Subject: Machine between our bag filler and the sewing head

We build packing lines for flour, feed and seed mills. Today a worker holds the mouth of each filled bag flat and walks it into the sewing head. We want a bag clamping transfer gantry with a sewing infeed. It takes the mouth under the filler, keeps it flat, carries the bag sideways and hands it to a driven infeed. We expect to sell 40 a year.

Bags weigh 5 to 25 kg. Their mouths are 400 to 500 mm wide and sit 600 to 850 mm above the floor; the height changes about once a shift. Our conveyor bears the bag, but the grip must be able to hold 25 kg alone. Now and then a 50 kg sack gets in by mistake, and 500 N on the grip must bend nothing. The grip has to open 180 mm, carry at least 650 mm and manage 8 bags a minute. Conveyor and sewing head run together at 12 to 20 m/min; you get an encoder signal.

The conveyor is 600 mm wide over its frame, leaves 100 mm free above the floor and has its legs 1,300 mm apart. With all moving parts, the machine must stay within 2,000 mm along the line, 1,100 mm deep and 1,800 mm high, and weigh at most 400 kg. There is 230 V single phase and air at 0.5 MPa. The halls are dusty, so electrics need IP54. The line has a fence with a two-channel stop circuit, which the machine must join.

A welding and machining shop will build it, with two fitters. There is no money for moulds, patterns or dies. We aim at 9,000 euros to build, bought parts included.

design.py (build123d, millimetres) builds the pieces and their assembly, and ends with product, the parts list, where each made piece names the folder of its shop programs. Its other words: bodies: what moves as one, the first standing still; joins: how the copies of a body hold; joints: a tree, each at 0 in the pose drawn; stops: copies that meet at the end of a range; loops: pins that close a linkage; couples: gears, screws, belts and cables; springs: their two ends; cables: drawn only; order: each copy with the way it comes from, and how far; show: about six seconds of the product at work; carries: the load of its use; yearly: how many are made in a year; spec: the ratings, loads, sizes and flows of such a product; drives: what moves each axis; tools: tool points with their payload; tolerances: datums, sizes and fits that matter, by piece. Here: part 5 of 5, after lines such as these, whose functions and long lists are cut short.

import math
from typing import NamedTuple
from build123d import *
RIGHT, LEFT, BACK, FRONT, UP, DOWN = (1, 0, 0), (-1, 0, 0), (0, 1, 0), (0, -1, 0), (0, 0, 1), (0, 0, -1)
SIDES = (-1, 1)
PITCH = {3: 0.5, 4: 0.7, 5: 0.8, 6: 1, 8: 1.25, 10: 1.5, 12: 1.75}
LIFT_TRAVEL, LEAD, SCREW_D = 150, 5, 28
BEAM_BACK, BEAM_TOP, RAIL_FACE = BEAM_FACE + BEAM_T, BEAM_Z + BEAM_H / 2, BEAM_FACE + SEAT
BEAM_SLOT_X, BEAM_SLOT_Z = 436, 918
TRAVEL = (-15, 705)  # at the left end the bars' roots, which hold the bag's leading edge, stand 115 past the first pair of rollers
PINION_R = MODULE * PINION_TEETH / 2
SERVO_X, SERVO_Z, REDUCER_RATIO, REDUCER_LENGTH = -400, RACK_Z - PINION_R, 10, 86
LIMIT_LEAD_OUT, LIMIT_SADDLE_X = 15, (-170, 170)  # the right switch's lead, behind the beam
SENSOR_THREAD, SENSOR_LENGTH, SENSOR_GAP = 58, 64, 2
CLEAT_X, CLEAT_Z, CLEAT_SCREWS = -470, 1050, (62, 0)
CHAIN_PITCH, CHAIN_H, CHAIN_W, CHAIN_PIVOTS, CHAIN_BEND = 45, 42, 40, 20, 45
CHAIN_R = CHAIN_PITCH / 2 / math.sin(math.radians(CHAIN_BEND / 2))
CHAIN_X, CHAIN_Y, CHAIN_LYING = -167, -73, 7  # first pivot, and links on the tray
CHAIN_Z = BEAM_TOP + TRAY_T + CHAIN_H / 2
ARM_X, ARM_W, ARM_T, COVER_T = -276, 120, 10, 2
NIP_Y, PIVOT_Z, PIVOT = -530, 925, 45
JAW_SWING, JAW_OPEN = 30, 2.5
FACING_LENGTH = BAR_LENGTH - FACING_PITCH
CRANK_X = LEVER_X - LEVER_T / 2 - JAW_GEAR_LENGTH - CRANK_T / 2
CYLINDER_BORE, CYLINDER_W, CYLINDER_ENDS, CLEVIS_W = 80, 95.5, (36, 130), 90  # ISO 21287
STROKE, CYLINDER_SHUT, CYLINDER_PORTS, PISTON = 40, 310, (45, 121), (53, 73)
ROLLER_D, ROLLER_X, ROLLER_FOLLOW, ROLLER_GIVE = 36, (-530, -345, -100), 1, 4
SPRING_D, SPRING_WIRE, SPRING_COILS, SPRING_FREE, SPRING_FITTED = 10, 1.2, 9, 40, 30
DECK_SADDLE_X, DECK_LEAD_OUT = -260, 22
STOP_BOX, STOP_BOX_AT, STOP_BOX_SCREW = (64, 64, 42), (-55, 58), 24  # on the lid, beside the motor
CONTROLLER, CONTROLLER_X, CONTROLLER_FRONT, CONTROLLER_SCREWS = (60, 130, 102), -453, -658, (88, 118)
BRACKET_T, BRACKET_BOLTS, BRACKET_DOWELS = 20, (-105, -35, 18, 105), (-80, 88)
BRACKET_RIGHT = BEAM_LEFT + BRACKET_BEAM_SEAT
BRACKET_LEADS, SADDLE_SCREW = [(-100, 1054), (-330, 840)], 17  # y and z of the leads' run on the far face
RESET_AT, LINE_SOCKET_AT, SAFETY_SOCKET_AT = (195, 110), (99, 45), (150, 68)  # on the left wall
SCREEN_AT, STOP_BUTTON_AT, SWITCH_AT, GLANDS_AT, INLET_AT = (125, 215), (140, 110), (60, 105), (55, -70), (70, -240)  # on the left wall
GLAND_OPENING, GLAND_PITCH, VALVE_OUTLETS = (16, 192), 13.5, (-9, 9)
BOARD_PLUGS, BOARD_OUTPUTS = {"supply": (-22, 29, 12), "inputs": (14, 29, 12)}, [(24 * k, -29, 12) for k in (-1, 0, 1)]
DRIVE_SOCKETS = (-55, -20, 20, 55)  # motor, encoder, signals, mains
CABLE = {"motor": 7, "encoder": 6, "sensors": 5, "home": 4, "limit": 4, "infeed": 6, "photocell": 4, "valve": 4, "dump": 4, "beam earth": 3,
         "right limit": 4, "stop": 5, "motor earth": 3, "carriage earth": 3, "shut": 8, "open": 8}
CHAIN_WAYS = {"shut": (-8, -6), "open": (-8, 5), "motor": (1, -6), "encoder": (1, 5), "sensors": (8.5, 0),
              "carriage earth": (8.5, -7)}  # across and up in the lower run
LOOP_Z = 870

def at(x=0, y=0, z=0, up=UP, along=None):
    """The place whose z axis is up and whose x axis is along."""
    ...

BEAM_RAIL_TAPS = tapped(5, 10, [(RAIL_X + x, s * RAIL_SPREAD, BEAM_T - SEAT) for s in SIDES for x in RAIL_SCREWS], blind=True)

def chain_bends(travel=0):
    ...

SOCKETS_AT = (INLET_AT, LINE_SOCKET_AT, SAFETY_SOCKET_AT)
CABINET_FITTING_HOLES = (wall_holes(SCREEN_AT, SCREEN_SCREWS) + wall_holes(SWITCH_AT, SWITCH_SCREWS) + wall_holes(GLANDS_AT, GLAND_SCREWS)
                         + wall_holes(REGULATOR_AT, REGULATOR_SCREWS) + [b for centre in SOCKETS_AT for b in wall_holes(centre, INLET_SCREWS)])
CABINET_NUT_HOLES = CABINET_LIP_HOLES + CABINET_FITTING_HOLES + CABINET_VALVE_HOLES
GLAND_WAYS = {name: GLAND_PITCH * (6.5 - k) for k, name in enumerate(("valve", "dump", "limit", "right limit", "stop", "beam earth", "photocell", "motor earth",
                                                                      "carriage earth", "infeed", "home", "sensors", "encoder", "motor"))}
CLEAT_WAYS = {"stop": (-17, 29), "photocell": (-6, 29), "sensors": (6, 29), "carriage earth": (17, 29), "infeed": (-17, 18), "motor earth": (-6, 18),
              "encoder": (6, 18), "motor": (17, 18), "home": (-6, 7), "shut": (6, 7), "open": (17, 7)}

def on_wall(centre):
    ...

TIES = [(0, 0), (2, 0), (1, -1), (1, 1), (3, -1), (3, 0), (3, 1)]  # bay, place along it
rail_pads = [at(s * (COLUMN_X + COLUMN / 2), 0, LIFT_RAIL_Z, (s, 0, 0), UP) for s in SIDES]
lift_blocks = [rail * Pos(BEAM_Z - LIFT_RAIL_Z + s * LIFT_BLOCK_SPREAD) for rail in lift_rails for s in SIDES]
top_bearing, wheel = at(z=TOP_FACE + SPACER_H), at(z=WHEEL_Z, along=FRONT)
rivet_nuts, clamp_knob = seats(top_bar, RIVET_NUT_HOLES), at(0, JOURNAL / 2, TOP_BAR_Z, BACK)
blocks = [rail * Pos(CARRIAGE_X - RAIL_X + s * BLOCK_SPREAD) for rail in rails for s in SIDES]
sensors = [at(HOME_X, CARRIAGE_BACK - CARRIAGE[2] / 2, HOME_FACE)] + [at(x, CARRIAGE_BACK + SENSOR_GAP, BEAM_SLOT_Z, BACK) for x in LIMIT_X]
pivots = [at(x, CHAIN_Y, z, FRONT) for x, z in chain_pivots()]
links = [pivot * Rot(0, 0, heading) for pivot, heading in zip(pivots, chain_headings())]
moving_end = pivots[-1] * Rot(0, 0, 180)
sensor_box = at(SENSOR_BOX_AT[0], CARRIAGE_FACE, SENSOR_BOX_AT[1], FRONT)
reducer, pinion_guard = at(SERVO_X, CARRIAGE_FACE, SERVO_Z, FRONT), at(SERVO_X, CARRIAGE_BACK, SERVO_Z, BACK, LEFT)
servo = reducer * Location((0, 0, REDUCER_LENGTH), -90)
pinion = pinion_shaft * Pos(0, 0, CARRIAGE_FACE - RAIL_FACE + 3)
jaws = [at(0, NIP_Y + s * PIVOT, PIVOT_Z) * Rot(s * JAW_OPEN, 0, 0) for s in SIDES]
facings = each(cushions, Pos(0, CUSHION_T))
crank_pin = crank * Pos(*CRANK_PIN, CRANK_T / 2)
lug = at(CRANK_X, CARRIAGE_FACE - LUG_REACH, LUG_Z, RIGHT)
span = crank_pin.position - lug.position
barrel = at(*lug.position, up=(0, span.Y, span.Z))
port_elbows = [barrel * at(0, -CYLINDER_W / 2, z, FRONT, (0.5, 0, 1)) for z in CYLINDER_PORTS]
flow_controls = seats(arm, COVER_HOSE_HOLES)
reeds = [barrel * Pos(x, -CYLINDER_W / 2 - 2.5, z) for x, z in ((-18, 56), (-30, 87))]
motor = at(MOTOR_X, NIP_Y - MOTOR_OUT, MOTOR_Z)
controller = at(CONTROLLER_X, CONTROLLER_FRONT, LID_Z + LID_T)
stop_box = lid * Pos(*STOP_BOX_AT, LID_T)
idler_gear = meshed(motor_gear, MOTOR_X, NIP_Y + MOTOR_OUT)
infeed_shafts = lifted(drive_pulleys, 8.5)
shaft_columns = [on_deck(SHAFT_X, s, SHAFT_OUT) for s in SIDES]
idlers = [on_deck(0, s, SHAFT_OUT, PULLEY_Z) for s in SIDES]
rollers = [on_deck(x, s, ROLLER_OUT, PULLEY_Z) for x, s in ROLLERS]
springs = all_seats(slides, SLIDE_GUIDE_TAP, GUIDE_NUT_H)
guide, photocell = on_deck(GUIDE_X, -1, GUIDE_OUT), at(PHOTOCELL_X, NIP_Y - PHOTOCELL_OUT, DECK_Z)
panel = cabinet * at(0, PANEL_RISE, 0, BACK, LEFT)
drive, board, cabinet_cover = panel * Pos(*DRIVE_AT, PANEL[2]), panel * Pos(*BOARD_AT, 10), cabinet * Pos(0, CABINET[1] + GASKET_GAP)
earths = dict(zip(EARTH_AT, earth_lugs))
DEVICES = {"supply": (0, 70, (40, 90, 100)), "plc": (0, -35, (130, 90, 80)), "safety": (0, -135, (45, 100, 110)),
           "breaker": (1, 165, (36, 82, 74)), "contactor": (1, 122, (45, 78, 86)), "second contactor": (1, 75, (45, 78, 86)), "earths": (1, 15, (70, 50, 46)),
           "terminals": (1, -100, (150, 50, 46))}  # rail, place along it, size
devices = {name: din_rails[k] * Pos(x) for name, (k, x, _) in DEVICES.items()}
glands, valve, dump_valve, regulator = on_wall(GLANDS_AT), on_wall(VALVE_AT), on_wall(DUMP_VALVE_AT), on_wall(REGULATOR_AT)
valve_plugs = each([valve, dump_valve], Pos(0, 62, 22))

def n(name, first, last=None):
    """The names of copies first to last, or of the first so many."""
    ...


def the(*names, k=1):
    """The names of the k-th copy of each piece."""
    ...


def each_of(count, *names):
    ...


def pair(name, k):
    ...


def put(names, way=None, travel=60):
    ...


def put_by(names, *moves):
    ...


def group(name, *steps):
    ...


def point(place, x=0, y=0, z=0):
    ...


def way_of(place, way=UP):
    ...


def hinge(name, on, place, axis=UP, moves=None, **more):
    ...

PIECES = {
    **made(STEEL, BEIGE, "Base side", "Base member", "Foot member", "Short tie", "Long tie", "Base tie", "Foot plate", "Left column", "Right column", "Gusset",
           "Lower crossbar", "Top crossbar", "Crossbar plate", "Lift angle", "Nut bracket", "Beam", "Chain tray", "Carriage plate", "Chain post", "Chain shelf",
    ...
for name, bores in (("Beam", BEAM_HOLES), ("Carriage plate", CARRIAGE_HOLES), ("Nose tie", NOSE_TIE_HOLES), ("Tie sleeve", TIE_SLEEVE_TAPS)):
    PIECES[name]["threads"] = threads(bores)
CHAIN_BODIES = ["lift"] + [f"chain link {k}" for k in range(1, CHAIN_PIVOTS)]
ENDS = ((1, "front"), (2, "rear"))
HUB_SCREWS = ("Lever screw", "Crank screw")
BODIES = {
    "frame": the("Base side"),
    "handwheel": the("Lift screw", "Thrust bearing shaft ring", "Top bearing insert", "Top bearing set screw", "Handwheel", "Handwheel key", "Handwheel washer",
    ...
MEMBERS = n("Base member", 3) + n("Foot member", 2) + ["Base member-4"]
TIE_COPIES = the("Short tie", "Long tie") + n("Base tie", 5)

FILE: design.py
# All welds are MIG, made before coating: backed butt welds at the jaw bars' roots, and fillets elsewhere.
# Seats of rails, rack and earth lugs are masked. Lead screw, rack and gears are greased.
# Set screws and the screws in the ends of shafts, studs and axles are set with thread lock.
JOINS = [
    *[[member, side, "weld"] for member in MEMBERS for side in n("Base side", 2)],
    *[[nut, f"Foot member-{1 + k % 2}", "weld"] for k, nut in enumerate(n("Foot nut", 8))],
    *[[tie, member, "weld"] for tie, (bay, _) in zip(TIE_COPIES, TIES) for member in MEMBERS[bay:bay + 2]],
    *[[column, other, "weld"] for k, column in enumerate(the("Left column", "Right column"), 1) for other in the("Foot plate", "Rail pad", k=k)],
    *[[gusset, other, "weld"] for k, column in enumerate(the("Left column", "Right column"), 1) for gusset in n("Gusset", 4 * k - 3, 4 * k)
      for other in (column, f"Foot plate-{k}")],
    *[[plate, bar, "weld"] for k, bar in enumerate(the("Lower crossbar", "Top crossbar"), 1) for plate in pair("Crossbar plate", k)],
    *[[end, "Cabinet shell-1", "weld"] for end in n("Cabinet end", 2)],
    [*the("Chain shelf", "Chain post"), "weld"], ["Front hanger-1", "Hanger foot-1", "weld"], ["Rear hanger-1", "Hanger foot-2", "weld"],
    *[[*the("Jaw bar", "Bar post", k=k), "weld"] for k in (1, 2)],
    *[[*the("Jaw cushion", other, k=k), "glue"] for k in (1, 2) for other in ("Jaw bar", "Jaw facing")],
    *[[*the("Take up lug", "Take up bar", k=k), "weld"] for k in (1, 2)],
    *[[dowel, holder, "press"] for name, holders in (("Bracket dowel", the("Beam", "Gear housing")), ("Lid dowel", the("Gear housing", "Housing lid")))
      for k, holder in enumerate(holders, 1) for dowel in pair(name, k)],
    [*the("Foot bush", "Lower crossbar"), "press"], [*the("Thrust seat", "Top crossbar"), "press"], [*the("Idler gear bush", "Idler gear"), "press"],
    [*the("Crank bush", "Crank"), "press"], [*the("Reducer input", "Servo rotor"), "clamp"],
    *[[nut, "Top crossbar-1", "crimp"] for nut in n("Rivet nut", 4)],  # each is upset to a bead behind the tube's wall
    *[[inner, f"Infeed shaft-{k}", "press"] for k in (1, 2) for inner in pair("Shaft bearing inner ring", k)],
    *[[outer, f"Idler pulley-{k}", "press"] for k in (1, 2) for outer in pair("Idler bearing outer ring", k)],
    *[[insert, "Cabinet shell-1", "press"] for insert in n("Panel standoff", 4) + n("Cabinet nut", len(CABINET_NUT_HOLES)) + ["Earth stud-2"]],
    *[[insert, "Mounting panel-1", "press"] for insert in n("Board standoff", 4) + n("Panel nut", 6) + ["Earth stud-1"]],
    ["Earth stud-3", "Cabinet cover-1", "press"], [*the("Cabinet gasket", "Cabinet shell"), "glue"],
    *[[nut, f"Cabinet end-{k}", "press"] for k in (1, 2) for nut in pair("Cabinet end nut", k)],
    *[[device, "DIN rail-1", "snap"] for device in the("Power supply", "PLC", "Safety relay")],
    *[[device, "DIN rail-2", "snap"] for device in the("Circuit breaker", "Earth terminals", "Terminal strip") + n("Contactor", 2)],
    [*the("Rod pin circlip", "Rod pin"), "snap"], [*the("Cylinder pin circlip", "Cylinder pin"), "snap"],
]

DRAWN_BENDS = chain_bends()
WHEEL_TURN = LIFT_TRAVEL / LEAD * 360
ROD_OUT = span.length - CYLINDER_SHUT
UNCLAMPED = {"height clamp": 180}

JOINTS = [
    # The thread's 3.6 degree lead locks itself. Against shaking, the knob holds 5 N m on the journal, where the lifted weight gives 1.1 without friction.
    {"name": "height clamp", "type": "screw", "on": "frame", "moves": "height clamp", "at": point(clamp_knob, z=7), "axis": BACK, "pitch": PITCH[8],
     "range": [0, 3600], "comes_out": True},
    hinge("handwheel", "frame", top_bearing, DOWN, range=[-WHEEL_TURN, WHEEL_TURN], after=UNCLAMPED, holds_by=the("Clamp knob", "Lift screw")),
    {"name": "height", "type": "slide", "on": "frame", "moves": "lift", "at": point(lift_blocks[-1]), "axis": UP, "range": [-LIFT_TRAVEL, LIFT_TRAVEL],
     "after": UNCLAMPED},
    {"name": "transfer", "type": "slide", "on": "lift", "moves": "carriage", "at": point(blocks[-1], z=10), "axis": RIGHT, "range": TRAVEL},
    hinge("pinion", "carriage", reducer, FRONT),
    hinge("servo rotor", "carriage", servo, FRONT),
    # The range ends on a bag's mouth of 0.2; the levers go 1.2 degrees further as the cushions give, and the rod has 5 in hand
    hinge("jaws", "carriage", jaws[1] * Pos(ARM_X), RIGHT, "rear jaw", range=[-JAW_OPEN, JAW_SWING - JAW_OPEN]),
    hinge("front jaw", "carriage", jaws[0] * Pos(ARM_X), RIGHT, range=[JAW_OPEN - JAW_SWING, JAW_OPEN]),
    hinge("cylinder", "carriage", lug, RIGHT),
    {"name": "piston", "type": "slide", "on": "cylinder", "moves": "piston", "at": point(barrel, z=CYLINDER_ENDS[1] - 2), "axis": way_of(barrel),
     "range": [-ROD_OUT, STROKE - ROD_OUT]},
    hinge("infeed", "lift", motor, DOWN, "infeed drive"),
    hinge("idler gear", "lift", idler_gear, DOWN),
    *[hinge(f"{end} pulley", "lift", shaft_columns[k - 1], DOWN) for k, end in ENDS],
    *[hinge(f"{end} idler", "lift", idlers[k - 1], DOWN) for k, end in ENDS],
    *[{"name": f"roller slide {k}", "type": "slide", "on": "lift", "moves": f"roller slide {k}", "at": point(spring), "axis": way_of(spring),
       "range": [-ROLLER_FOLLOW, ROLLER_GIVE]}
      for k, spring in enumerate(springs, 1)],
    *[hinge(f"roller {k}", f"roller slide {k}", roller, DOWN) for k, roller in enumerate(rollers, 1)],
    *[hinge(CHAIN_BODIES[k + 1], CHAIN_BODIES[k], pivots[k], FRONT, range=[round(-bend, 1), round(CHAIN_BEND - bend, 1)], limp=True)
      for k, bend in enumerate(DRAWN_BENDS)],
]

COUPLES = [
    {"follows": "height", "drive": "handwheel", "ratio": LEAD / 360, "between": the("Lift nut", "Lift screw")},
    {"follows": "pinion", "drive": "transfer", "ratio": math.degrees(1 / PINION_R), "between": the("Pinion", "Rack")},
    {"follows": "servo rotor", "drive": "pinion", "ratio": REDUCER_RATIO, "between": the("Reducer input", "Reducer output"), "unit": True},
    {"follows": "front jaw", "drive": "jaws", "ratio": -1, "between": n("Lever gear", 2)},
    {"follows": "front pulley", "drive": "infeed", "ratio": -1, "between": ["Infeed gear-1", "Infeed gear-3"]},
    {"follows": "idler gear", "drive": "infeed", "ratio": -1, "between": ["Idler gear-1", "Infeed gear-3"]},
    {"follows": "rear pulley", "drive": "idler gear", "ratio": -1, "between": ["Infeed gear-2", "Idler gear-1"]},
    *[{"follows": f"{end} idler", "drive": f"{end} pulley", "between": the("Idler pulley", "Drive pulley", k=k), "belt": f"Infeed belt-{k}"}
      for k, end in ENDS],
    *[{"follows": f"roller {r}", "drive": f"{end} pulley", "between": [f"Pressure roller-{r}", f"Drive pulley-{k}"], "belt": f"Infeed belt-{k}"}
      for k, end in ENDS for r in range(3 * k - 2, 3 * k + 1)],
]


def column_steps(k, column):
    name = f"column {k}"
    return [group(name, put(f"Foot plate-{k}"), put(column, UP), *map(put, n("Gusset", 4 * k - 3, 4 * k), (RIGHT, BACK, LEFT, FRONT)),
                  put(f"Rail pad-{k}", way_of(rail_pads[k - 1]))), put("@" + name, UP)]


def crossbar_steps(k, bar, inserts, way, travel):
    name = f"crossbar {k}"
    return [group(name, put(bar), put(f"Crossbar plate-{2 * k - 1}", LEFT), put(f"Crossbar plate-{2 * k}", RIGHT), put(inserts, UP)),
            put("@" + name, way, travel), put(pair("Crossbar shim", k), FRONT, 120),
            *[put(n(part, last - 3, last), side, 30) for last, side in ((8 * k - 4, RIGHT), (8 * k, LEFT)) for part in ("Crossbar washer", "Crossbar bolt")]]


def lift_guide_steps(k, way):
    return [put(f"Lift rail-{k}", way), put(n("Lift rail screw", 7 * k - 6, 7 * k), way), put(pair("Lift block", k), UP, 700), put(f"Lift angle-{k}", way),
            put(n("Lift block screw", 8 * k - 7, 8 * k), way)]


def jaw_steps(k):
    jaw, inward = jaws[k - 1], way_of(facings[k - 1], BACK)
    return [group(f"bar {k}", put(f"Bar post-{k}"), put(f"Jaw bar-{k}", RIGHT), put(f"Jaw cushion-{k}", inward), put(f"Jaw facing-{k}", inward)),
            group(f"jaw {k}", put(f"Pivot shaft-{k}"), put(f"Pivot key-{k}", way_of(jaw, BACK)), put(f"Lever gear-{k}", RIGHT, 120),
                  put(f"Hub set screw-{k}", way_of(jaw, BACK)), *[put("@crank", LEFT, 120)] * (k == 2), put(f"Jaw lever-{k}", RIGHT, 100),
                  put(n(HUB_SCREWS[k - 1], 4), LEFT, 150), put(f"@bar {k}", RIGHT), put(pair("Bar screw", k), LEFT))]


def spindle_steps(k, column):
    lower, upper = (the("Shaft bearing inner ring", "Shaft bearing outer ring", k=j) for j in (2 * k - 1, 2 * k))
    keys = [put(key, way_of(infeed_shafts[k - 1], RIGHT)) for key in pair("Infeed key", k)]
    return [group(f"spindle {k}", put(column), put(lower, DOWN), put(f"Infeed shaft-{k}", UP, 200), put(upper, UP), put(f"Shaft spacer-{2 * k - 1}", DOWN),
                  put(f"Shaft spacer-{2 * k}", UP), *keys)]


def deck_steps(k, deck):
    out = (0, SIDES[k - 1], 0)
    three = lambda name: n(name, 3 * k - 2, 3 * k)
    lower, upper = (the("Idler bearing inner ring", "Idler bearing outer ring", k=j) for j in (2 * k - 1, 2 * k))
    return [group(f"take up {k}", put(f"Take up bar-{k}"), put(f"Take up lug-{k}", DOWN)),
            group(f"idler {k}", put(f"Idler pulley-{k}"), put(lower, DOWN), put(f"Idler axle-{k}", DOWN), put(f"Idler spacer-{k}", UP), put(upper, UP),
                  put(f"Idler shim-{k}", UP), put(f"@take up {k}", UP), put(f"Idler axle screw-{k}", UP)),
            group(f"deck {k}", put(deck), put(f"@idler {k}", DOWN), put(pair("Take up washer", k), UP), put(pair("Take up bolt", k), UP),
                  put(three("Roller axle"), DOWN), put(three("Roller slide"), UP), put(three("Roller bolt"), UP), put(three("Pressure roller"), DOWN),
                  put(three("Roller clip"), (-SIDES[k - 1], 0, 0), 30), put(three("Spring block"), UP), put(three("Guard post"), DOWN),
                  put(n("Spring block screw", 6 * k - 5, 6 * k), UP), put(three("Spring guide locknut"), UP),
                  put(pair("Roller spring", k) + [f"Entry spring-{k}"], UP),
                  put(three("Spring guide bolt"), out), put([f"Jack block-{k}", f"Guard post-{6 + k}"], DOWN),
                  put(pair("Jack block screw", k) + pair("Guard post screw", k), UP), put(f"Jack locknut-{k}", DOWN),
                  put_by([f"Jack screw-{k}"], (-40, 0, 0), (0, 0, -60)))]


def belt_steps(k):
    return [put(f"@spindle {k}", DOWN), put(n("Shaft column screw", 4 * k - 3, 4 * k), UP), put(f"Infeed gear-{k}", UP), put(f"End washer-{2 * k}", UP),
            put(f"End screw-{2 * k}", UP), put(f"@deck {k}", DOWN), put(n("Deck screw", 4 * k - 3, 4 * k), DOWN), put(f"Drive pulley-{k}", DOWN),
            put(f"End washer-{2 * k - 1}", DOWN), put(f"End screw-{2 * k - 1}", DOWN),
            {"put": [f"Infeed belt-{k}"], "in_place": "wound"}]  # it is endless, and slips over the flanges from below with the take-up slack


def earth_steps(k, fastener, way):
    return [put(copy, way, 20) for copy in the("Earth lug", "Earth lock washer", k=k) + [fastener]]


ORDER = [
    put("Base side-1"), put(n("Base member", 4), RIGHT),
    *[step for k in (1, 2) for step in (group(f"member {k}", put(f"Foot member-{k}"), put(n("Foot nut", 8)[k - 1::2], BACK)), put(f"@member {k}", RIGHT))],
    put("Base side-2", RIGHT), put(TIE_COPIES, UP, 100),
    *column_steps(1, "Left column-1"), *column_steps(2, "Right column-1"),
    put(n("Levelling screw", 8), UP), put(n("Foot washer", 8), UP), put(n("Foot bolt", 8), UP),
    *crossbar_steps(1, "Lower crossbar-1", "Foot bush-1", FRONT, 150),
    group("screw", put(the("Lift screw", "Lift nut")), put("Nut bracket-1", UP, 650), put(n("Nut flange screw", 4), UP), put("Stop collar-1", DOWN, 120),
          put("Stop collar-2", UP, 380), put(n("Collar set screw", 2), FRONT)),
    put("@screw", UP),
    *crossbar_steps(2, "Top crossbar-1", the("Thrust seat") + n("Rivet nut", 4), UP, 200),
    put(the("Thrust bearing housing ring", "Thrust bearing shaft ring"), UP, 120), put("Screw locknut-1", UP, 100), put("Screw locknut-2", UP, 100),
    put(n("Bearing spacer", 4), UP),
    put(the("Top bearing housing", "Top bearing insert"), UP, 100), put(n("Top bearing washer", 4), UP), put(n("Top bearing bolt", 4), UP),
    put("Top bearing set screw-1", RIGHT), put("Clamp knob-1", BACK),
    put("Handwheel key-1", FRONT), put("Handwheel-1", UP), put("Handwheel washer-1", UP), put("Handwheel nut-1", UP), put("Handwheel handle-1", UP),
    *lift_guide_steps(1, LEFT), *lift_guide_steps(2, RIGHT),
    put(n("Column cap", 2), FRONT, 120), put(n("Column cap screw", 8), FRONT),
    group("beam", put("Beam-1"), put(n("Bracket dowel", 2), LEFT), put(n("Cable saddle", 4, 5), BACK), put(n("Cable saddle screw", 4, 5), BACK)),
    put("@beam", FRONT), put(n("Beam bolt", 10), BACK, 30),
    put(n("Transfer rail", 2), FRONT), put(n("Transfer rail screw", len(BEAM_RAIL_TAPS)), FRONT), put(n("Transfer block", 4), LEFT, 330),
    put("Rack-1", FRONT), put(n("Rack screw", 4), FRONT),
    put(n("Buffer post", 2), FRONT), put(n("Buffer post screw", 4), BACK), put(n("Limit plate", 2), BACK), put(n("Limit plate screw", 4), BACK),
    put(n("Proximity sensor", 2, 3), BACK, 70), put(n("Sensor nut", 3, 4), BACK), put("Cable clamp-1", BACK), put(n("Cable clamp screw", 2), BACK),
    *earth_steps(5, "Earth screw-2", BACK),
    group("crank", put("Crank-1"), put("Crank bush-1", RIGHT)), *jaw_steps(1), *jaw_steps(2),
    group("cylinder", put(the("Cylinder barrel", "Cylinder rod") + n("Reed switch", 2)), put(n("Port elbow", 2), way_of(barrel, FRONT)),
          put("Rod nut-1", way_of(barrel)), put("Rod clevis-1", way_of(barrel)), put("Cylinder lug-1", BACK), put("Cylinder pin-1", RIGHT, 110),
          put("Cylinder pin circlip-1", LEFT)),
    group("buffers", put("Buffer holder-1"),
          *[step for k, way in ((1, LEFT), (2, RIGHT)) for step in (put(the("Buffer", "Buffer plunger", k=k), way), put(f"Buffer nut-{k}", way))]),
    group("gripper", put("@jaw 2"), put("@cylinder", way_of(barrel, DOWN)), put("Rod pin-1", RIGHT), put("Rod pin circlip-1", LEFT), put("@jaw 1", FRONT),
          put("Arm side-1", LEFT), put("Nose tie-1", DOWN), put("Arm side-2", RIGHT), put("Nose tie screw-1", LEFT), put("Nose tie screw-2", RIGHT),
          *[step for k, way in zip(range(1, 5), (LEFT, RIGHT) * 2)
            for step in (put(the("Pivot bearing housing", "Pivot bearing insert", k=k), way), put(pair("Pivot bearing washer", k), way),
                         put(pair("Pivot bearing bolt", k), way))],
          put(n("Pivot bearing set screw", 4), UP, 20), put("Opening stop nut-1", DOWN), put("Opening stop screw-1", DOWN), put("Carriage plate-1", BACK),
          put("Root tie-1", UP, 150), put(n("Arm screw", 12), BACK), put("Pinion guard-1", BACK), put(n("Pinion guard screw", 2), BACK),
          put("@buffers", BACK), put(n("Buffer holder screw", 3), BACK), *earth_steps(6, "Earth screw-3", BACK)),
    put("@gripper", FRONT), put(n("Carriage screw", 8) + n("Carriage screw", 13, 16), FRONT), put_by(n("Carriage screw", 9, 12), (0, -30, 0), (0, 0, -120)),
    put("Sensor box-1", FRONT), put(n("Sensor box screw", 2), FRONT),
    group("reducer", put(the("Reducer case", "Reducer output", "Reducer input")), put("Pinion key-1", way_of(pinion, RIGHT)), put("Pinion-1", BACK),
          put("Pinion set screw-1", way_of(pinion, RIGHT))),
    put("@reducer", FRONT), put_by(n("Reducer screw", 4), (0, -110, 0), (0, 0, 200)), put(the("Servo stator", "Servo rotor", "Servo encoder"), FRONT),
    put(n("Servo screw", 4), FRONT, 30),
    put("Hub clamp screw-1", UP),
    group("cover", put("Arm cover-1"), put(n("Flow control", 2), UP), put(n("Flow control nut", 2), DOWN)), put("@cover", UP, 150),
    put(n("Arm cover screw", 6) + n("Arm cover bolt", 3), UP, 20), put(n("Arm cover screw", 7, 8), FRONT),
    put("Chain tray-1", UP), put(n("Tray screw", 3), UP),
    group("chain post", put("Chain post-1"), put("Chain shelf-1", UP)), put("@chain post", FRONT), put(n("Chain post screw", 2), FRONT, 30),
    put("Chain fixed end-1", UP), put(n("Fixed end screw", 2), UP, 50),
    group("chain", put("Chain link-1"),
          *[step for k, place in enumerate(links[1:] + [moving_end], 2)
            for step in (put(f"Chain link-{k}" if k < CHAIN_PIVOTS else "Chain moving end-1", way_of(place, RIGHT), 45),
                         put(f"Chain pin-{2 * k - 1}", BACK, 15), put(f"Chain pin-{2 * k}", FRONT, 15))]),
    put("@chain", RIGHT), put("Chain pin-1", BACK, 15), put("Chain pin-2", FRONT, 15), put(n("Moving end screw", 2), UP),
    group("home switch", put("Sensor bracket-1"), put("Proximity sensor-1", UP), put("Sensor nut-1", UP), put("Sensor nut-2", DOWN, 25)),
    put("@home switch", UP), put(n("Sensor bracket screw", 2), UP),
    group("bracket", put("Infeed bracket-1"), put(the("Hanger block", "Hanger standoff"), RIGHT), put(n("Hanger block screw", 3), LEFT),
          put("Hanger eccentric-1", RIGHT), put("Eccentric screw-1", RIGHT)),
    *spindle_steps(1, "Front shaft column-1"), *spindle_steps(2, "Rear shaft column-1"), *deck_steps(1, "Front deck-1"), *deck_steps(2, "Rear deck-1"),
    group("idler gear", put("Idler gear-1"), put("Idler gear bush-1", UP)),
    group("front hanger", put("Hanger foot-1"), put("Front hanger-1", UP)), group("rear hanger", put("Hanger foot-2"), put("Rear hanger-1", UP)),
    group("lid", put("Housing lid-1"), put(n("Lid dowel", 3, 4), UP), put("Motor riser-1", UP), put(the("Infeed motor", "Infeed motor output"), UP, 80),
          put(n("Motor screw", 4), UP, 110), *earth_steps(7, "Earth screw-4", RIGHT), put("Infeed stop button-1", UP), put(n("Stop box screw", 2), UP),
          put("Infeed key-5", RIGHT), put("Infeed gear-3", DOWN), put("End washer-5", DOWN), put("End screw-5", DOWN),
          put(the("Controller case", "Controller panel", "Controller knob"), UP), put(n("Controller screw", 2), DOWN)),
    group("infeed", put("Gear housing-1"), put(n("Lid dowel", 2), UP), put(n("Bracket dowel", 3, 4), RIGHT), put("Grease plug-1", FRONT),
          *belt_steps(1), *belt_steps(2), put("Gear stud-1", UP), put("End washer-6", DOWN, 20), put("End screw-6", DOWN, 20),
          put("@idler gear", UP), put("End washer-7", UP), put("End screw-7", UP), put("@bracket", RIGHT), put(n("Housing screw", 3), RIGHT, 35),
          put("@lid", UP), put(n("Lid screw", 4), UP), put("@front hanger", FRONT, 80), put("@rear hanger", BACK, 80), put(n("Hanger foot bolt", 4), UP, 25),
          put(n("Hanger foot nut", 4), DOWN), put(n("Hanger washer", 2), RIGHT), put(n("Hanger bolt", 2), RIGHT), put("Tie sleeve-1", RIGHT),
          put("Short tie screw-1", FRONT), put("Tie locknut-1", RIGHT), put("Long tie screw-1", BACK, 110),
          put(the("Entry guide", "Photocell") + ["Cable saddle-3"], UP), put(each_of(2, "Entry guide screw", "Photocell screw") + ["Cable saddle screw-3"], UP),
          put(the("Front belt guard", "Rear belt guard"), DOWN), put(n("Belt guard screw", 8), DOWN)),
    put("@infeed", LEFT, 600), put(n("Bracket screw", 4) + n("Cable saddle", 2), LEFT), put(n("Cable saddle screw", 2), LEFT),
    group("cabinet", put("Cabinet shell-1"), put("Cabinet end-1", DOWN), put("Cabinet end-2", UP),
          put(each_of(4, "Panel standoff", "Cabinet end nut") + n("Cabinet nut", 6), FRONT),
          put(n("Cabinet nut", 7, len(CABINET_NUT_HOLES)), RIGHT), put("Earth stud-2", LEFT), *earth_steps(2, "Earth nut-2", RIGHT)),
    put("@cabinet", BACK), put(n("Cabinet washer", 4), BACK), put(n("Cabinet bolt", 4), BACK), *earth_steps(4, "Earth screw-1", BACK),
    group("panel", put("Mounting panel-1"), put(n("Board standoff", 4) + n("Panel nut", 6) + the("Earth stud"), FRONT),
          put(n("DIN rail", 2) + the("Servo drive", "Relay board"), BACK), put(n("DIN rail screw", 4) + n("Servo drive screw", 2) + n("Board screw", 4), BACK),
          *earth_steps(1, "Earth nut-1", BACK),
          put(the("Power supply", "PLC", "Safety relay", "Circuit breaker", "Earth terminals", "Terminal strip") + n("Contactor", 2), BACK)),
    put("@panel", BACK, 260), put(n("Panel screw", 4), BACK),
    put(the("Touch screen", "Emergency stop button", "Main switch", "Mains inlet", "Cable gland plate", "Filter regulator", "Solenoid valve", "Dump valve",
            "Reset button", "Line socket", "Safety socket"), LEFT),
    put(the("Stop button nut", "Reset button nut"), RIGHT, 50),
    put(n("Wall fitting screw", len(CABINET_FITTING_HOLES)) + n("Valve screw", 4) + the("Valve plug", "Dump valve plug"), LEFT, 35),
    group("cabinet cover", put("Cabinet cover-1"), put("Earth stud-3", BACK), *earth_steps(3, "Earth nut-3", FRONT)),
    put("Cabinet gasket-1", BACK), put("@cabinet cover", BACK), put(n("Cabinet cover screw", 10), BACK),
]


def laid(body, radius, *corners):
    """A cable's points and directions on one body: straight between the corners, and round each at the radius, or as near to it as the legs allow."""
    corners = [Vector(c) for c in corners]
    ways = [(b - a).normalized() for a, b in zip(corners, corners[1:])]
    reaches = [0] + [radius * math.tan(math.radians(a.get_angle(b) / 2)) for a, b in zip(ways, ways[1:])] + [0]
    fits = [min(1, (b - a).length / (r + s + 1e-9)) for a, b, r, s in zip(corners, corners[1:], reaches, reaches[1:])]
    reaches = [r * min(a, b) for r, a, b in zip(reaches, [1] + fits, fits + [1])]
    stops = []
    for a, b, way, r, s in zip(corners, corners[1:], ways, reaches, reaches[1:]):
        start, end = a + way * r, b - way * s
        stops += [(p, way) for p in ([start, end] if (end - start).length > 2 else [start if s else end])]
    return [[body, [round(v, 2) for v in p], [round(v, 4) for v in way]] for p, way in stops]


def cable(d, *runs, finish="black rubber"):
    return {"d": d, "finish": finish, "through": [stop for run in runs for stop in run]}


def terminal(device, k, row):
    w, h, depth = DEVICES[device][2]
    return devices[device] * Pos(9 * (k - (w // 10 - 1) / 2), row * (h / 2 - 7), depth - 20)


def socket(k):
    return drive * Pos(0, DRIVE_SOCKETS[k], 152)


def across(a, b, level):
    """The corners of a lead in the cabinet that leaves the places a and b along their z axes, and crosses at this height over the panel."""
    def half(place):
        foot = [point(place)] + [point(place, z=36)] * (way_of(place)[0] > 0.5)
        return foot + [(foot[-1][0], panel.position.Y + level, foot[-1][2])]
    return half(a) + half(b)[::-1]


def lead(a, b, level, d=4, finish="dark blue rubber"):
    return cable(d, laid("frame", 4 * d, *across(a, b, level)), finish=finish)


def out_of_cabinet(name, source, level):
    gland = glands * Pos(0, GLAND_WAYS[name])
    return laid("frame", 4 * CABLE[name], *across(source, gland * at(up=DOWN), level)[:-1], point(gland, z=12))


def in_cleat(name, z):
    x, y = CLEAT_WAYS[name]
    return CLEAT_X + x, BEAM_BACK + y, z


def service_loop(name):
    """The bottom of the loop that gives the height setting its slack."""
    return [["lift", [in_cleat(name, 0)[0] + 20, 30, LOOP_Z], FRONT]]


def through_chain(name, *corners):
    """From the clamp behind the beam, through the chain, and on over the corners on the carriage."""
    y, rise = CHAIN_WAYS[name]
    lower, upper = (CHAIN_Y + y, CHAIN_Z + rise), (CHAIN_Y + y, CHAIN_Z + 2 * CHAIN_R - rise)
    return (service_loop(name) + laid("lift", 30, in_cleat(name, CLEAT_Z - 8), in_cleat(name, lower[1]), (-390, *lower), (CHAIN_X - 20, *lower))
            + [[body, point(link, CHAIN_PITCH / 2, rise, -y), way_of(link, RIGHT)] for body, link in zip(CHAIN_BODIES[1:], links)]
            + [["carriage", (-235, *upper), LEFT]] + laid("carriage", 200, (-278, *upper), (-310, *upper), *corners))

def air_lines(name, k, *corners):
    """From the valve to a flow control on the arm, and from there under the cylinder to its port."""
    port, control, elbow = valve * Pos(0, VALVE_OUTLETS[k], 38), flow_controls[1 - k], port_elbows[k]
    under = [point(barrel, 32 - 14 * k, -CYLINDER_W / 2 - 9, z) for z in (CYLINDER_PORTS[k] + 64 - 28 * k, 160 + 30 * k)]
    return [cable(CABLE[name], [["frame", point(port), LEFT]], through_chain(name, *corners, point(control, z=52), point(control, z=26)), finish=AIR_TUBE),
            cable(CABLE[name], laid("cylinder", 40, point(elbow, 22, 0, 9), *under), [["carriage", point(control, z=-16), UP]], finish=AIR_TUBE)]


def along_bracket(name, drop, *corners):
    return laid("lift", 4 * CABLE[name], in_cleat(name, CLEAT_Z - 8), in_cleat(name, 1092 - drop), (LEAD_X, -54, 1072 - drop),
                *[(LEAD_X, y, z - drop) for y, z in BRACKET_LEADS], *corners)


def behind_beam(x, out):
    return x, BEAM_BACK + out, BEAM_SLOT_Z


def to_sensor_box(k, *corners):
    plug = sensor_box * Pos(0, 15 * k, 22)
    return laid("carriage", 14, *corners, point(plug, z=32), point(plug))


def bond(k, row, level, name):
    """An earth lead inside the cabinet, from the earth terminals to a lug."""
    start, lug = terminal("earths", k, row), earths[name]
    return cable(3, laid("frame", 10, *across(start, lug * Pos(26, 0, 2.6), level), point(lug, 16, 0, 2.6)), finish=GREEN_YELLOW)


# Supply rails
#   230 V AC, 10 A: mains inlet, main switch, two-pole C10 breaker, then the 24 V supply and, through two contactors in series, the servo drive
#     (8.5 A peak out) and the speed controller (0.9 A)
#   earth: from the inlet to the earth terminals, and from there to the servo drive, the 24 V supply, the earth core of cable "infeed", and a lug each
#     on panel, shell, cover, column, beam, carriage and infeed motor
#   24 V DC, 2.5 A: from the DIN rail supply to PLC, touch screen, safety relay, relay board and sensors
#     (way 0 of the terminal strip feeds the bridged 24 V and 0 V levels of the sensors' ways)
#   air, 5 bar: filter regulator, soft-start and dump valve, 5/2 valve, two flow controls
# Transfer servo: servo drive, cables "motor" (three phases and earth, 0.75 mm2) and "encoder", through the chain; the PLC gives pulse and direction
# Limit switches: cables "limit" and "right limit", over the terminal strip straight to the drive's overtravel inputs
# Jaw cylinder: tubes "shut" and "open" through the chain; the valve's coil hangs on relay K1, cable "valve", and without current it opens the jaws
# Reed switches: sensor box, cable "sensors", PLC inputs 2 and 3
# Infeed motor and its tachogenerator: speed controller, fed and started (relay K2) by cable "infeed" (5 x 0.75 mm2, with earth);
#   its cores part behind the gland: live and neutral to way 10, the run pair to way 7, and the earth core to the earth terminals
# Line socket: the conveyor's encoder, which the loaded carriage follows, to PLC inputs 0 and 1; the filler's "bag ready" to input 6;
#   PLC outputs "bag gripped" and "conveyor run"; relay K3's dry contact starts the sewing head
# Stop circuit, two channels: the buttons on cabinet and infeed (cable "stop") lie in series with the safety socket, which takes the line's fence switch
#   and its button at the filler, and gives a contact back to stop conveyor and sewing head.
#   Category 1 stop: the instant contacts give the drive its quick stop (45 ms), tell PLC input 7, and cut relay board and dump valve (cable "dump");
#   after 0.2 s the delayed contacts open the drive's safe torque off and drop both contactors. The conveyor bears the bag.
#   Only the reset button, in series with both mirror contacts, closes the relay again; the cycle then waits for a start on the touch screen
INLET, LINE_SOCKET, SAFETY_SOCKET = (on_wall(centre) * at(z=-24, up=DOWN) for centre in SOCKETS_AT)
SWITCH, STOP_CONTACTS, RESET_CONTACT = (on_wall(centre) * at(z=-45, up=DOWN) for centre in (SWITCH_AT, STOP_BUTTON_AT, RESET_AT))
INFEED_CORES = glands * at(0, GLAND_WAYS["infeed"], -10, DOWN)
GREEN_YELLOW, AIR_TUBE, LEAD_X = "#9bb82c rubber", "#e4e6e8 plastic", BRACKET_RIGHT - BRACKET_T - 4
CABLES = [
    *air_lines("shut", 1, (-345, -215, 1180), (-286, -412, 1108)),
    *air_lines("open", 0, (-338, -205, 1170), (-296, -366, 1096)),
    cable(CABLE["motor"], out_of_cabinet("motor", socket(0), 190),
          through_chain("motor", (-342, -200, 1166), point(servo, -50, 34, 72), point(servo, -9, 34, 72))),
    cable(CABLE["encoder"], out_of_cabinet("encoder", socket(1), 180),
          through_chain("encoder", (-338, -205, 1156), point(servo, -45, 33, 96), point(servo, -8, 33, 96))),
    cable(CABLE["sensors"], out_of_cabinet("sensors", terminal("terminals", 14, 1), 100),
          through_chain("sensors", (-336, -195, 1158), (-349, -270, 1030), (-349, -150, 945), point(sensor_box, 7, 34, 8))),
    *[cable(3, [["cylinder", point(reed), way_of(reed, DOWN)]], to_sensor_box(1 - k, (CRANK_X - 26 - 8 * k, -222, 890 - 12 * k), (CRANK_X - 46, -206, 883 - 15 * k)))
      for k, reed in enumerate(reeds)],
    cable(CABLE["right limit"], out_of_cabinet("right limit", terminal("terminals", 5, 1), 76), [["lift", [-450, 60, LOOP_Z], FRONT]],
          laid("lift", 16, behind_beam(-420, 50), *[behind_beam(x, LIMIT_LEAD_OUT if abs(x) > 300 else 3) for x in (-420, -350, -290, 290, 350, 440)],
               behind_beam(462, 48), point(sensors[2], z=SENSOR_LENGTH + 30), point(sensors[2], z=SENSOR_LENGTH))),
    cable(CABLE["home"], out_of_cabinet("home", terminal("terminals", 13, 1), 107), service_loop("home"),
          laid("lift", 14, in_cleat("home", CLEAT_Z - 8), in_cleat("home", 1110), point(sensors[0], 0, 22, SENSOR_LENGTH - 3),
               point(sensors[0], 0, 4, SENSOR_LENGTH - 3))),
    cable(CABLE["limit"], out_of_cabinet("limit", terminal("terminals", 12, 1), 114),
          [["lift", [-480, 60, LOOP_Z], FRONT], ["lift", point(sensors[1], z=SENSOR_LENGTH), FRONT]]),
    cable(CABLE["infeed"], out_of_cabinet("infeed", terminal("terminals", 10, 1), 122), service_loop("infeed"),
          along_bracket("infeed", 0, (LEAD_X, -400, 865), point(controller, -10, CONTROLLER[1] + 50, 30), point(controller, -10, CONTROLLER[1], 30))),
    cable(6, laid("lift", 40, point(controller, 10, CONTROLLER[1], 88), point(controller, 10, CONTROLLER[1] + 28, 88), (-500, -490, 975), (-560, -495, 972),
                  point(motor, 16, 70, 75), point(motor, -2, 70, 75))),
    cable(CABLE["photocell"], out_of_cabinet("photocell", terminal("terminals", 11, 1), 130), service_loop("photocell"),
          along_bracket("photocell", 8, (LEAD_X, -400, 790),
                        *[(x, NIP_Y - DECK_LEAD_OUT, z) for x, z in ((LEAD_X, 790), (-285, 668), (-200, 668), (-135, 692))],
                        point(photocell, 0, 5, 27), point(photocell, 0, 5, 11))),
    cable(CABLE["stop"], out_of_cabinet("stop", STOP_CONTACTS * Pos(0, 5), 70), service_loop("stop"),
          along_bracket("stop", -8, (LEAD_X, -385, 871), point(stop_box, 0, 87, STOP_BOX[2] / 2), point(stop_box, 0, 46, STOP_BOX[2] / 2))),
    cable(CABLE["motor earth"], out_of_cabinet("motor earth", terminal("earths", 2, 1), 152), service_loop("motor earth"),
          along_bracket("motor earth", 14, point(earths["motor"], 60, 0, 2.6), point(earths["motor"], 16, 0, 2.6)), finish=GREEN_YELLOW),
    *[cable(CABLE[name], out_of_cabinet(name, terminal("terminals", k, 1), level)[:-1],
            laid("frame", 14, point(glands, 0, GLAND_WAYS[name], 12), point(glands, 0, GLAND_WAYS[name], 70), point(plug, z=48), point(plug, z=28)))
      for name, k, level, plug in zip(("valve", "dump"), (9, 8), (138, 144), valve_plugs)],
    cable(8, laid("frame", 24, point(regulator, 34, 12, 30), point(regulator, 63, 12, 30), point(dump_valve, 0, -75, 11), point(dump_valve, 0, -49, 11)),
          finish=AIR_TUBE),
    cable(8, laid("frame", 24, point(dump_valve, z=38), point(dump_valve, z=70), point(valve, 0, -85, 70), point(valve, 0, -85, 11), point(valve, 0, -49, 11)),
          finish=AIR_TUBE),
    lead(INLET * Pos(0, 7), terminal("earths", 3, -1), 120, 3, GREEN_YELLOW),
    lead(terminal("earths", 6, 1), socket(3) * Pos(0, 8), 196, 3, GREEN_YELLOW),
    lead(terminal("earths", 4, 1), terminal("supply", 1, -1), 134, 3, GREEN_YELLOW),
    lead(terminal("earths", 4, -1), INFEED_CORES, 110, 3, GREEN_YELLOW),
    bond(2, -1, 110, "column"), bond(1, -1, 165, "shell"), bond(0, -1, 128, "panel"), bond(3, 1, 168, "cover"),
    cable(CABLE["beam earth"], out_of_cabinet("beam earth", terminal("earths", 0, 1), 162),
          [["lift", [-490, 30, LOOP_Z], FRONT], ["lift", point(earths["beam"], 16, 0, 2.6), UP]], finish=GREEN_YELLOW),
    cable(CABLE["carriage earth"], out_of_cabinet("carriage earth", terminal("earths", 1, 1), 172),
          through_chain("carriage earth", point(earths["carriage"], 80, 0, 2.6), point(earths["carriage"], 16, 0, 2.6)), finish=GREEN_YELLOW),
    lead(INLET, SWITCH * Pos(0, 10), 100, 6, "grey rubber"),
    lead(SWITCH * Pos(0, -10), terminal("breaker", 1, -1), 208, 6, "grey rubber"),
    lead(terminal("breaker", 0, 1), terminal("contactor", 3, 1), 92, 5, "grey rubber"),
    lead(terminal("breaker", 2, 1), terminal("supply", 3, -1), 150, 5, "grey rubber"),
    lead(terminal("contactor", 3, -1), terminal("second contactor", 3, 1), 118, 5, "grey rubber"),
    lead(terminal("second contactor", 3, -1), socket(3), 200, 5, "grey rubber"),
    lead(terminal("second contactor", 2, -1), terminal("terminals", 10, -1), 100, 5, "grey rubber"),
    lead(terminal("supply", 0, 1), terminal("plc", 12, 1), 110),
    lead(terminal("supply", 1, 1), terminal("safety", 1, 1), 125),
    lead(terminal("supply", 2, 1), terminal("terminals", 0, 1), 146),
    lead(terminal("plc", 8, 1), on_wall(SCREEN_AT) * at(0, 20, -30, DOWN), 160),
    lead(terminal("plc", 12, -1), socket(2) * Pos(0, -6), 175, 5),
    *[lead(terminal("plc", k, -1), terminal("terminals", way, -1), level) for k, way, level in ((3, 14, 102), (4, 13, 108), (5, 11, 90))],
    lead(terminal("terminals", 12, -1), socket(2), 169),
    lead(terminal("terminals", 5, -1), socket(2) * Pos(5, 0), 180),
    lead(LINE_SOCKET * Pos(0, 5), terminal("plc", 2, -1), 205, 5),
    lead(LINE_SOCKET * Pos(0, -5), terminal("terminals", 6, -1), 148),
    *[lead(a, b, level, finish="yellow rubber") for a, b, level in (
        (terminal("safety", 0, 1), STOP_CONTACTS, 210),
        (STOP_CONTACTS * Pos(0, -5), SAFETY_SOCKET * Pos(0, 5), 190),
        (SAFETY_SOCKET * Pos(0, -5), terminal("safety", 0, -1), 200),
        (terminal("safety", 2, 1), RESET_CONTACT * Pos(0, 5), 162),
        (RESET_CONTACT * Pos(0, -5), terminal("contactor", 1, 1), 158),
        (terminal("contactor", 1, -1), terminal("second contactor", 1, -1), 108),
        (terminal("second contactor", 1, 1), terminal("safety", 3, 1), 152),
        (terminal("safety", 3, -1), terminal("plc", 1, 1), 130),
        (terminal("safety", 1, -1), socket(2) * Pos(0, 6), 185),
        (terminal("safety", 2, -1), terminal("contactor", 0, 1), 156),
        (terminal("safety", 2, -1), terminal("second contactor", 0, 1), 148),
        (terminal("safety", 3, -1), terminal("terminals", 8, -1), 124))],
    lead(terminal("plc", 8, -1), board * Pos(*BOARD_PLUGS["inputs"]), 90),
    lead(terminal("terminals", 8, -1), board * Pos(*BOARD_PLUGS["supply"]), 86),
    *[lead(terminal("terminals", *way), board * Pos(*place), 56) for way, place in zip(((9, -1), (7, 1), (6, 1)), BOARD_OUTPUTS)],
    lead(terminal("terminals", 7, -1), INFEED_CORES, 96, 3),
]


def stroke(travels, seconds, infeed):
    steps = []
    for k, travel in enumerate(travels, 1):
        chain = {body: round(bend - drawn, 2) for body, bend, drawn in zip(CHAIN_BODIES[1:], chain_bends(travel), DRAWN_BENDS)}
        steps.append({"move": {"transfer": travel, "infeed": infeed + 15 * k, **chain}, "seconds": round(seconds / len(travels), 3), "steady": True})
    return steps


STATIONS = [k * CHAIN_PITCH / 2 for k in range(32)]

product = {
    "name": "Bag clamping transfer gantry with sewing infeed",
    "yearly": 40,
    "pieces": PIECES,
    "bodies": BODIES,
    "joins": JOINS,
    "joints": JOINTS,
    "couples": COUPLES,
    "loops": [{"between": ["piston", "rear jaw"], "at": point(crank_pin), "axis": RIGHT},
              {"between": [CHAIN_BODIES[-1], "carriage"], "at": point(pivots[-1]), "axis": FRONT}],
    "stops": [{"joint": "height", "at": s * LIFT_TRAVEL, "between": ["Lift nut-1", collar]} for s, collar in zip(SIDES, n("Stop collar", 2))]
    + [{"joint": "jaws", "at": JAW_SWING - JAW_OPEN, "between": the("Crank", "Opening stop screw")}],
    "springs": [{"copy": copy, "from": [f"roller slide {k}", point(spring)], "to": ["lift", point(spring, z=SPRING_FITTED)]}
                for k, (copy, spring) in enumerate(zip([*n("Roller spring", 2), "Entry spring-1", *n("Roller spring", 3, 4), "Entry spring-2"], springs), 1)],
    "drives": [
        {"joint": "transfer", "by": the("Servo stator", "Servo rotor"), "rated": 390, "peak": 1150, "speed": 940},  # 1.27 N m x 10 x 0.92 at 30 mm radius
        # At 5 bar the rod pulls the 60 mm crank shut with 2350 N, which pinches with 310 N; only opening, with 2510 N, gives the peak
        {"joint": "jaws", "by": the("Cylinder barrel", "Cylinder rod"), "rated": 127, "peak": 135, "speed": 90},
        {"joint": "infeed", "by": the("Infeed motor", "Infeed motor output"), "rated": 6, "peak": 9, "speed": 540},  # 34 to 72 of its 90 rpm give 11 to 23 m/min
    ],
    "tools": [{"on": "Jaw facing-2", "at": point(facings[1], FACING_LENGTH / 2, 2), "payload_kg": 25}],
    "carries": [{"on": n("Jaw bar", 2), "newtons": 500}],  # a 50 kg bag that is caught on the bars by accident
    # The dowel holes take their last pass of the reamer through both pieces, once these are screwed together
    "tolerances": {"together": [["Beam", "Infeed bracket"], ["Infeed bracket", "Gear housing"], ["Gear housing", "Housing lid"], ["Housing lid", "Motor riser"]]},
    "cables": CABLES,
    "order": ORDER,
    "show": [
        {"move": UNCLAMPED, "seconds": 0.2},
        {"move": {"handwheel": 3600}, "seconds": 0.8},
        {"move": {"height clamp": 0, "jaws": JAW_SWING - JAW_OPEN, "infeed": 240}, "seconds": 0.5},
        *stroke(STATIONS[1:], 1.55, 240),
        {"move": {"jaws": -JAW_OPEN, "infeed": 840}, "seconds": 0.5},
        *stroke(STATIONS[-2::-1], 2.17, 840),
        {"move": {"jaws": JAW_SWING - JAW_OPEN, "infeed": 1440, **UNCLAMPED}, "seconds": 0.5},
        {"move": {"handwheel": 0, "jaws": 0, "infeed": 1800}, "seconds": 0.8},
        {"move": {"height clamp": 0}, "seconds": 0.2},
    ],
    "spec": {"grams": 320000,
             "volts": 230, "watts": 600,
             "work": [{"drive": "handwheel", "by": "hand", "out": "height", "travel": 2 * LIFT_TRAVEL, "newtons": 1400}]},
}
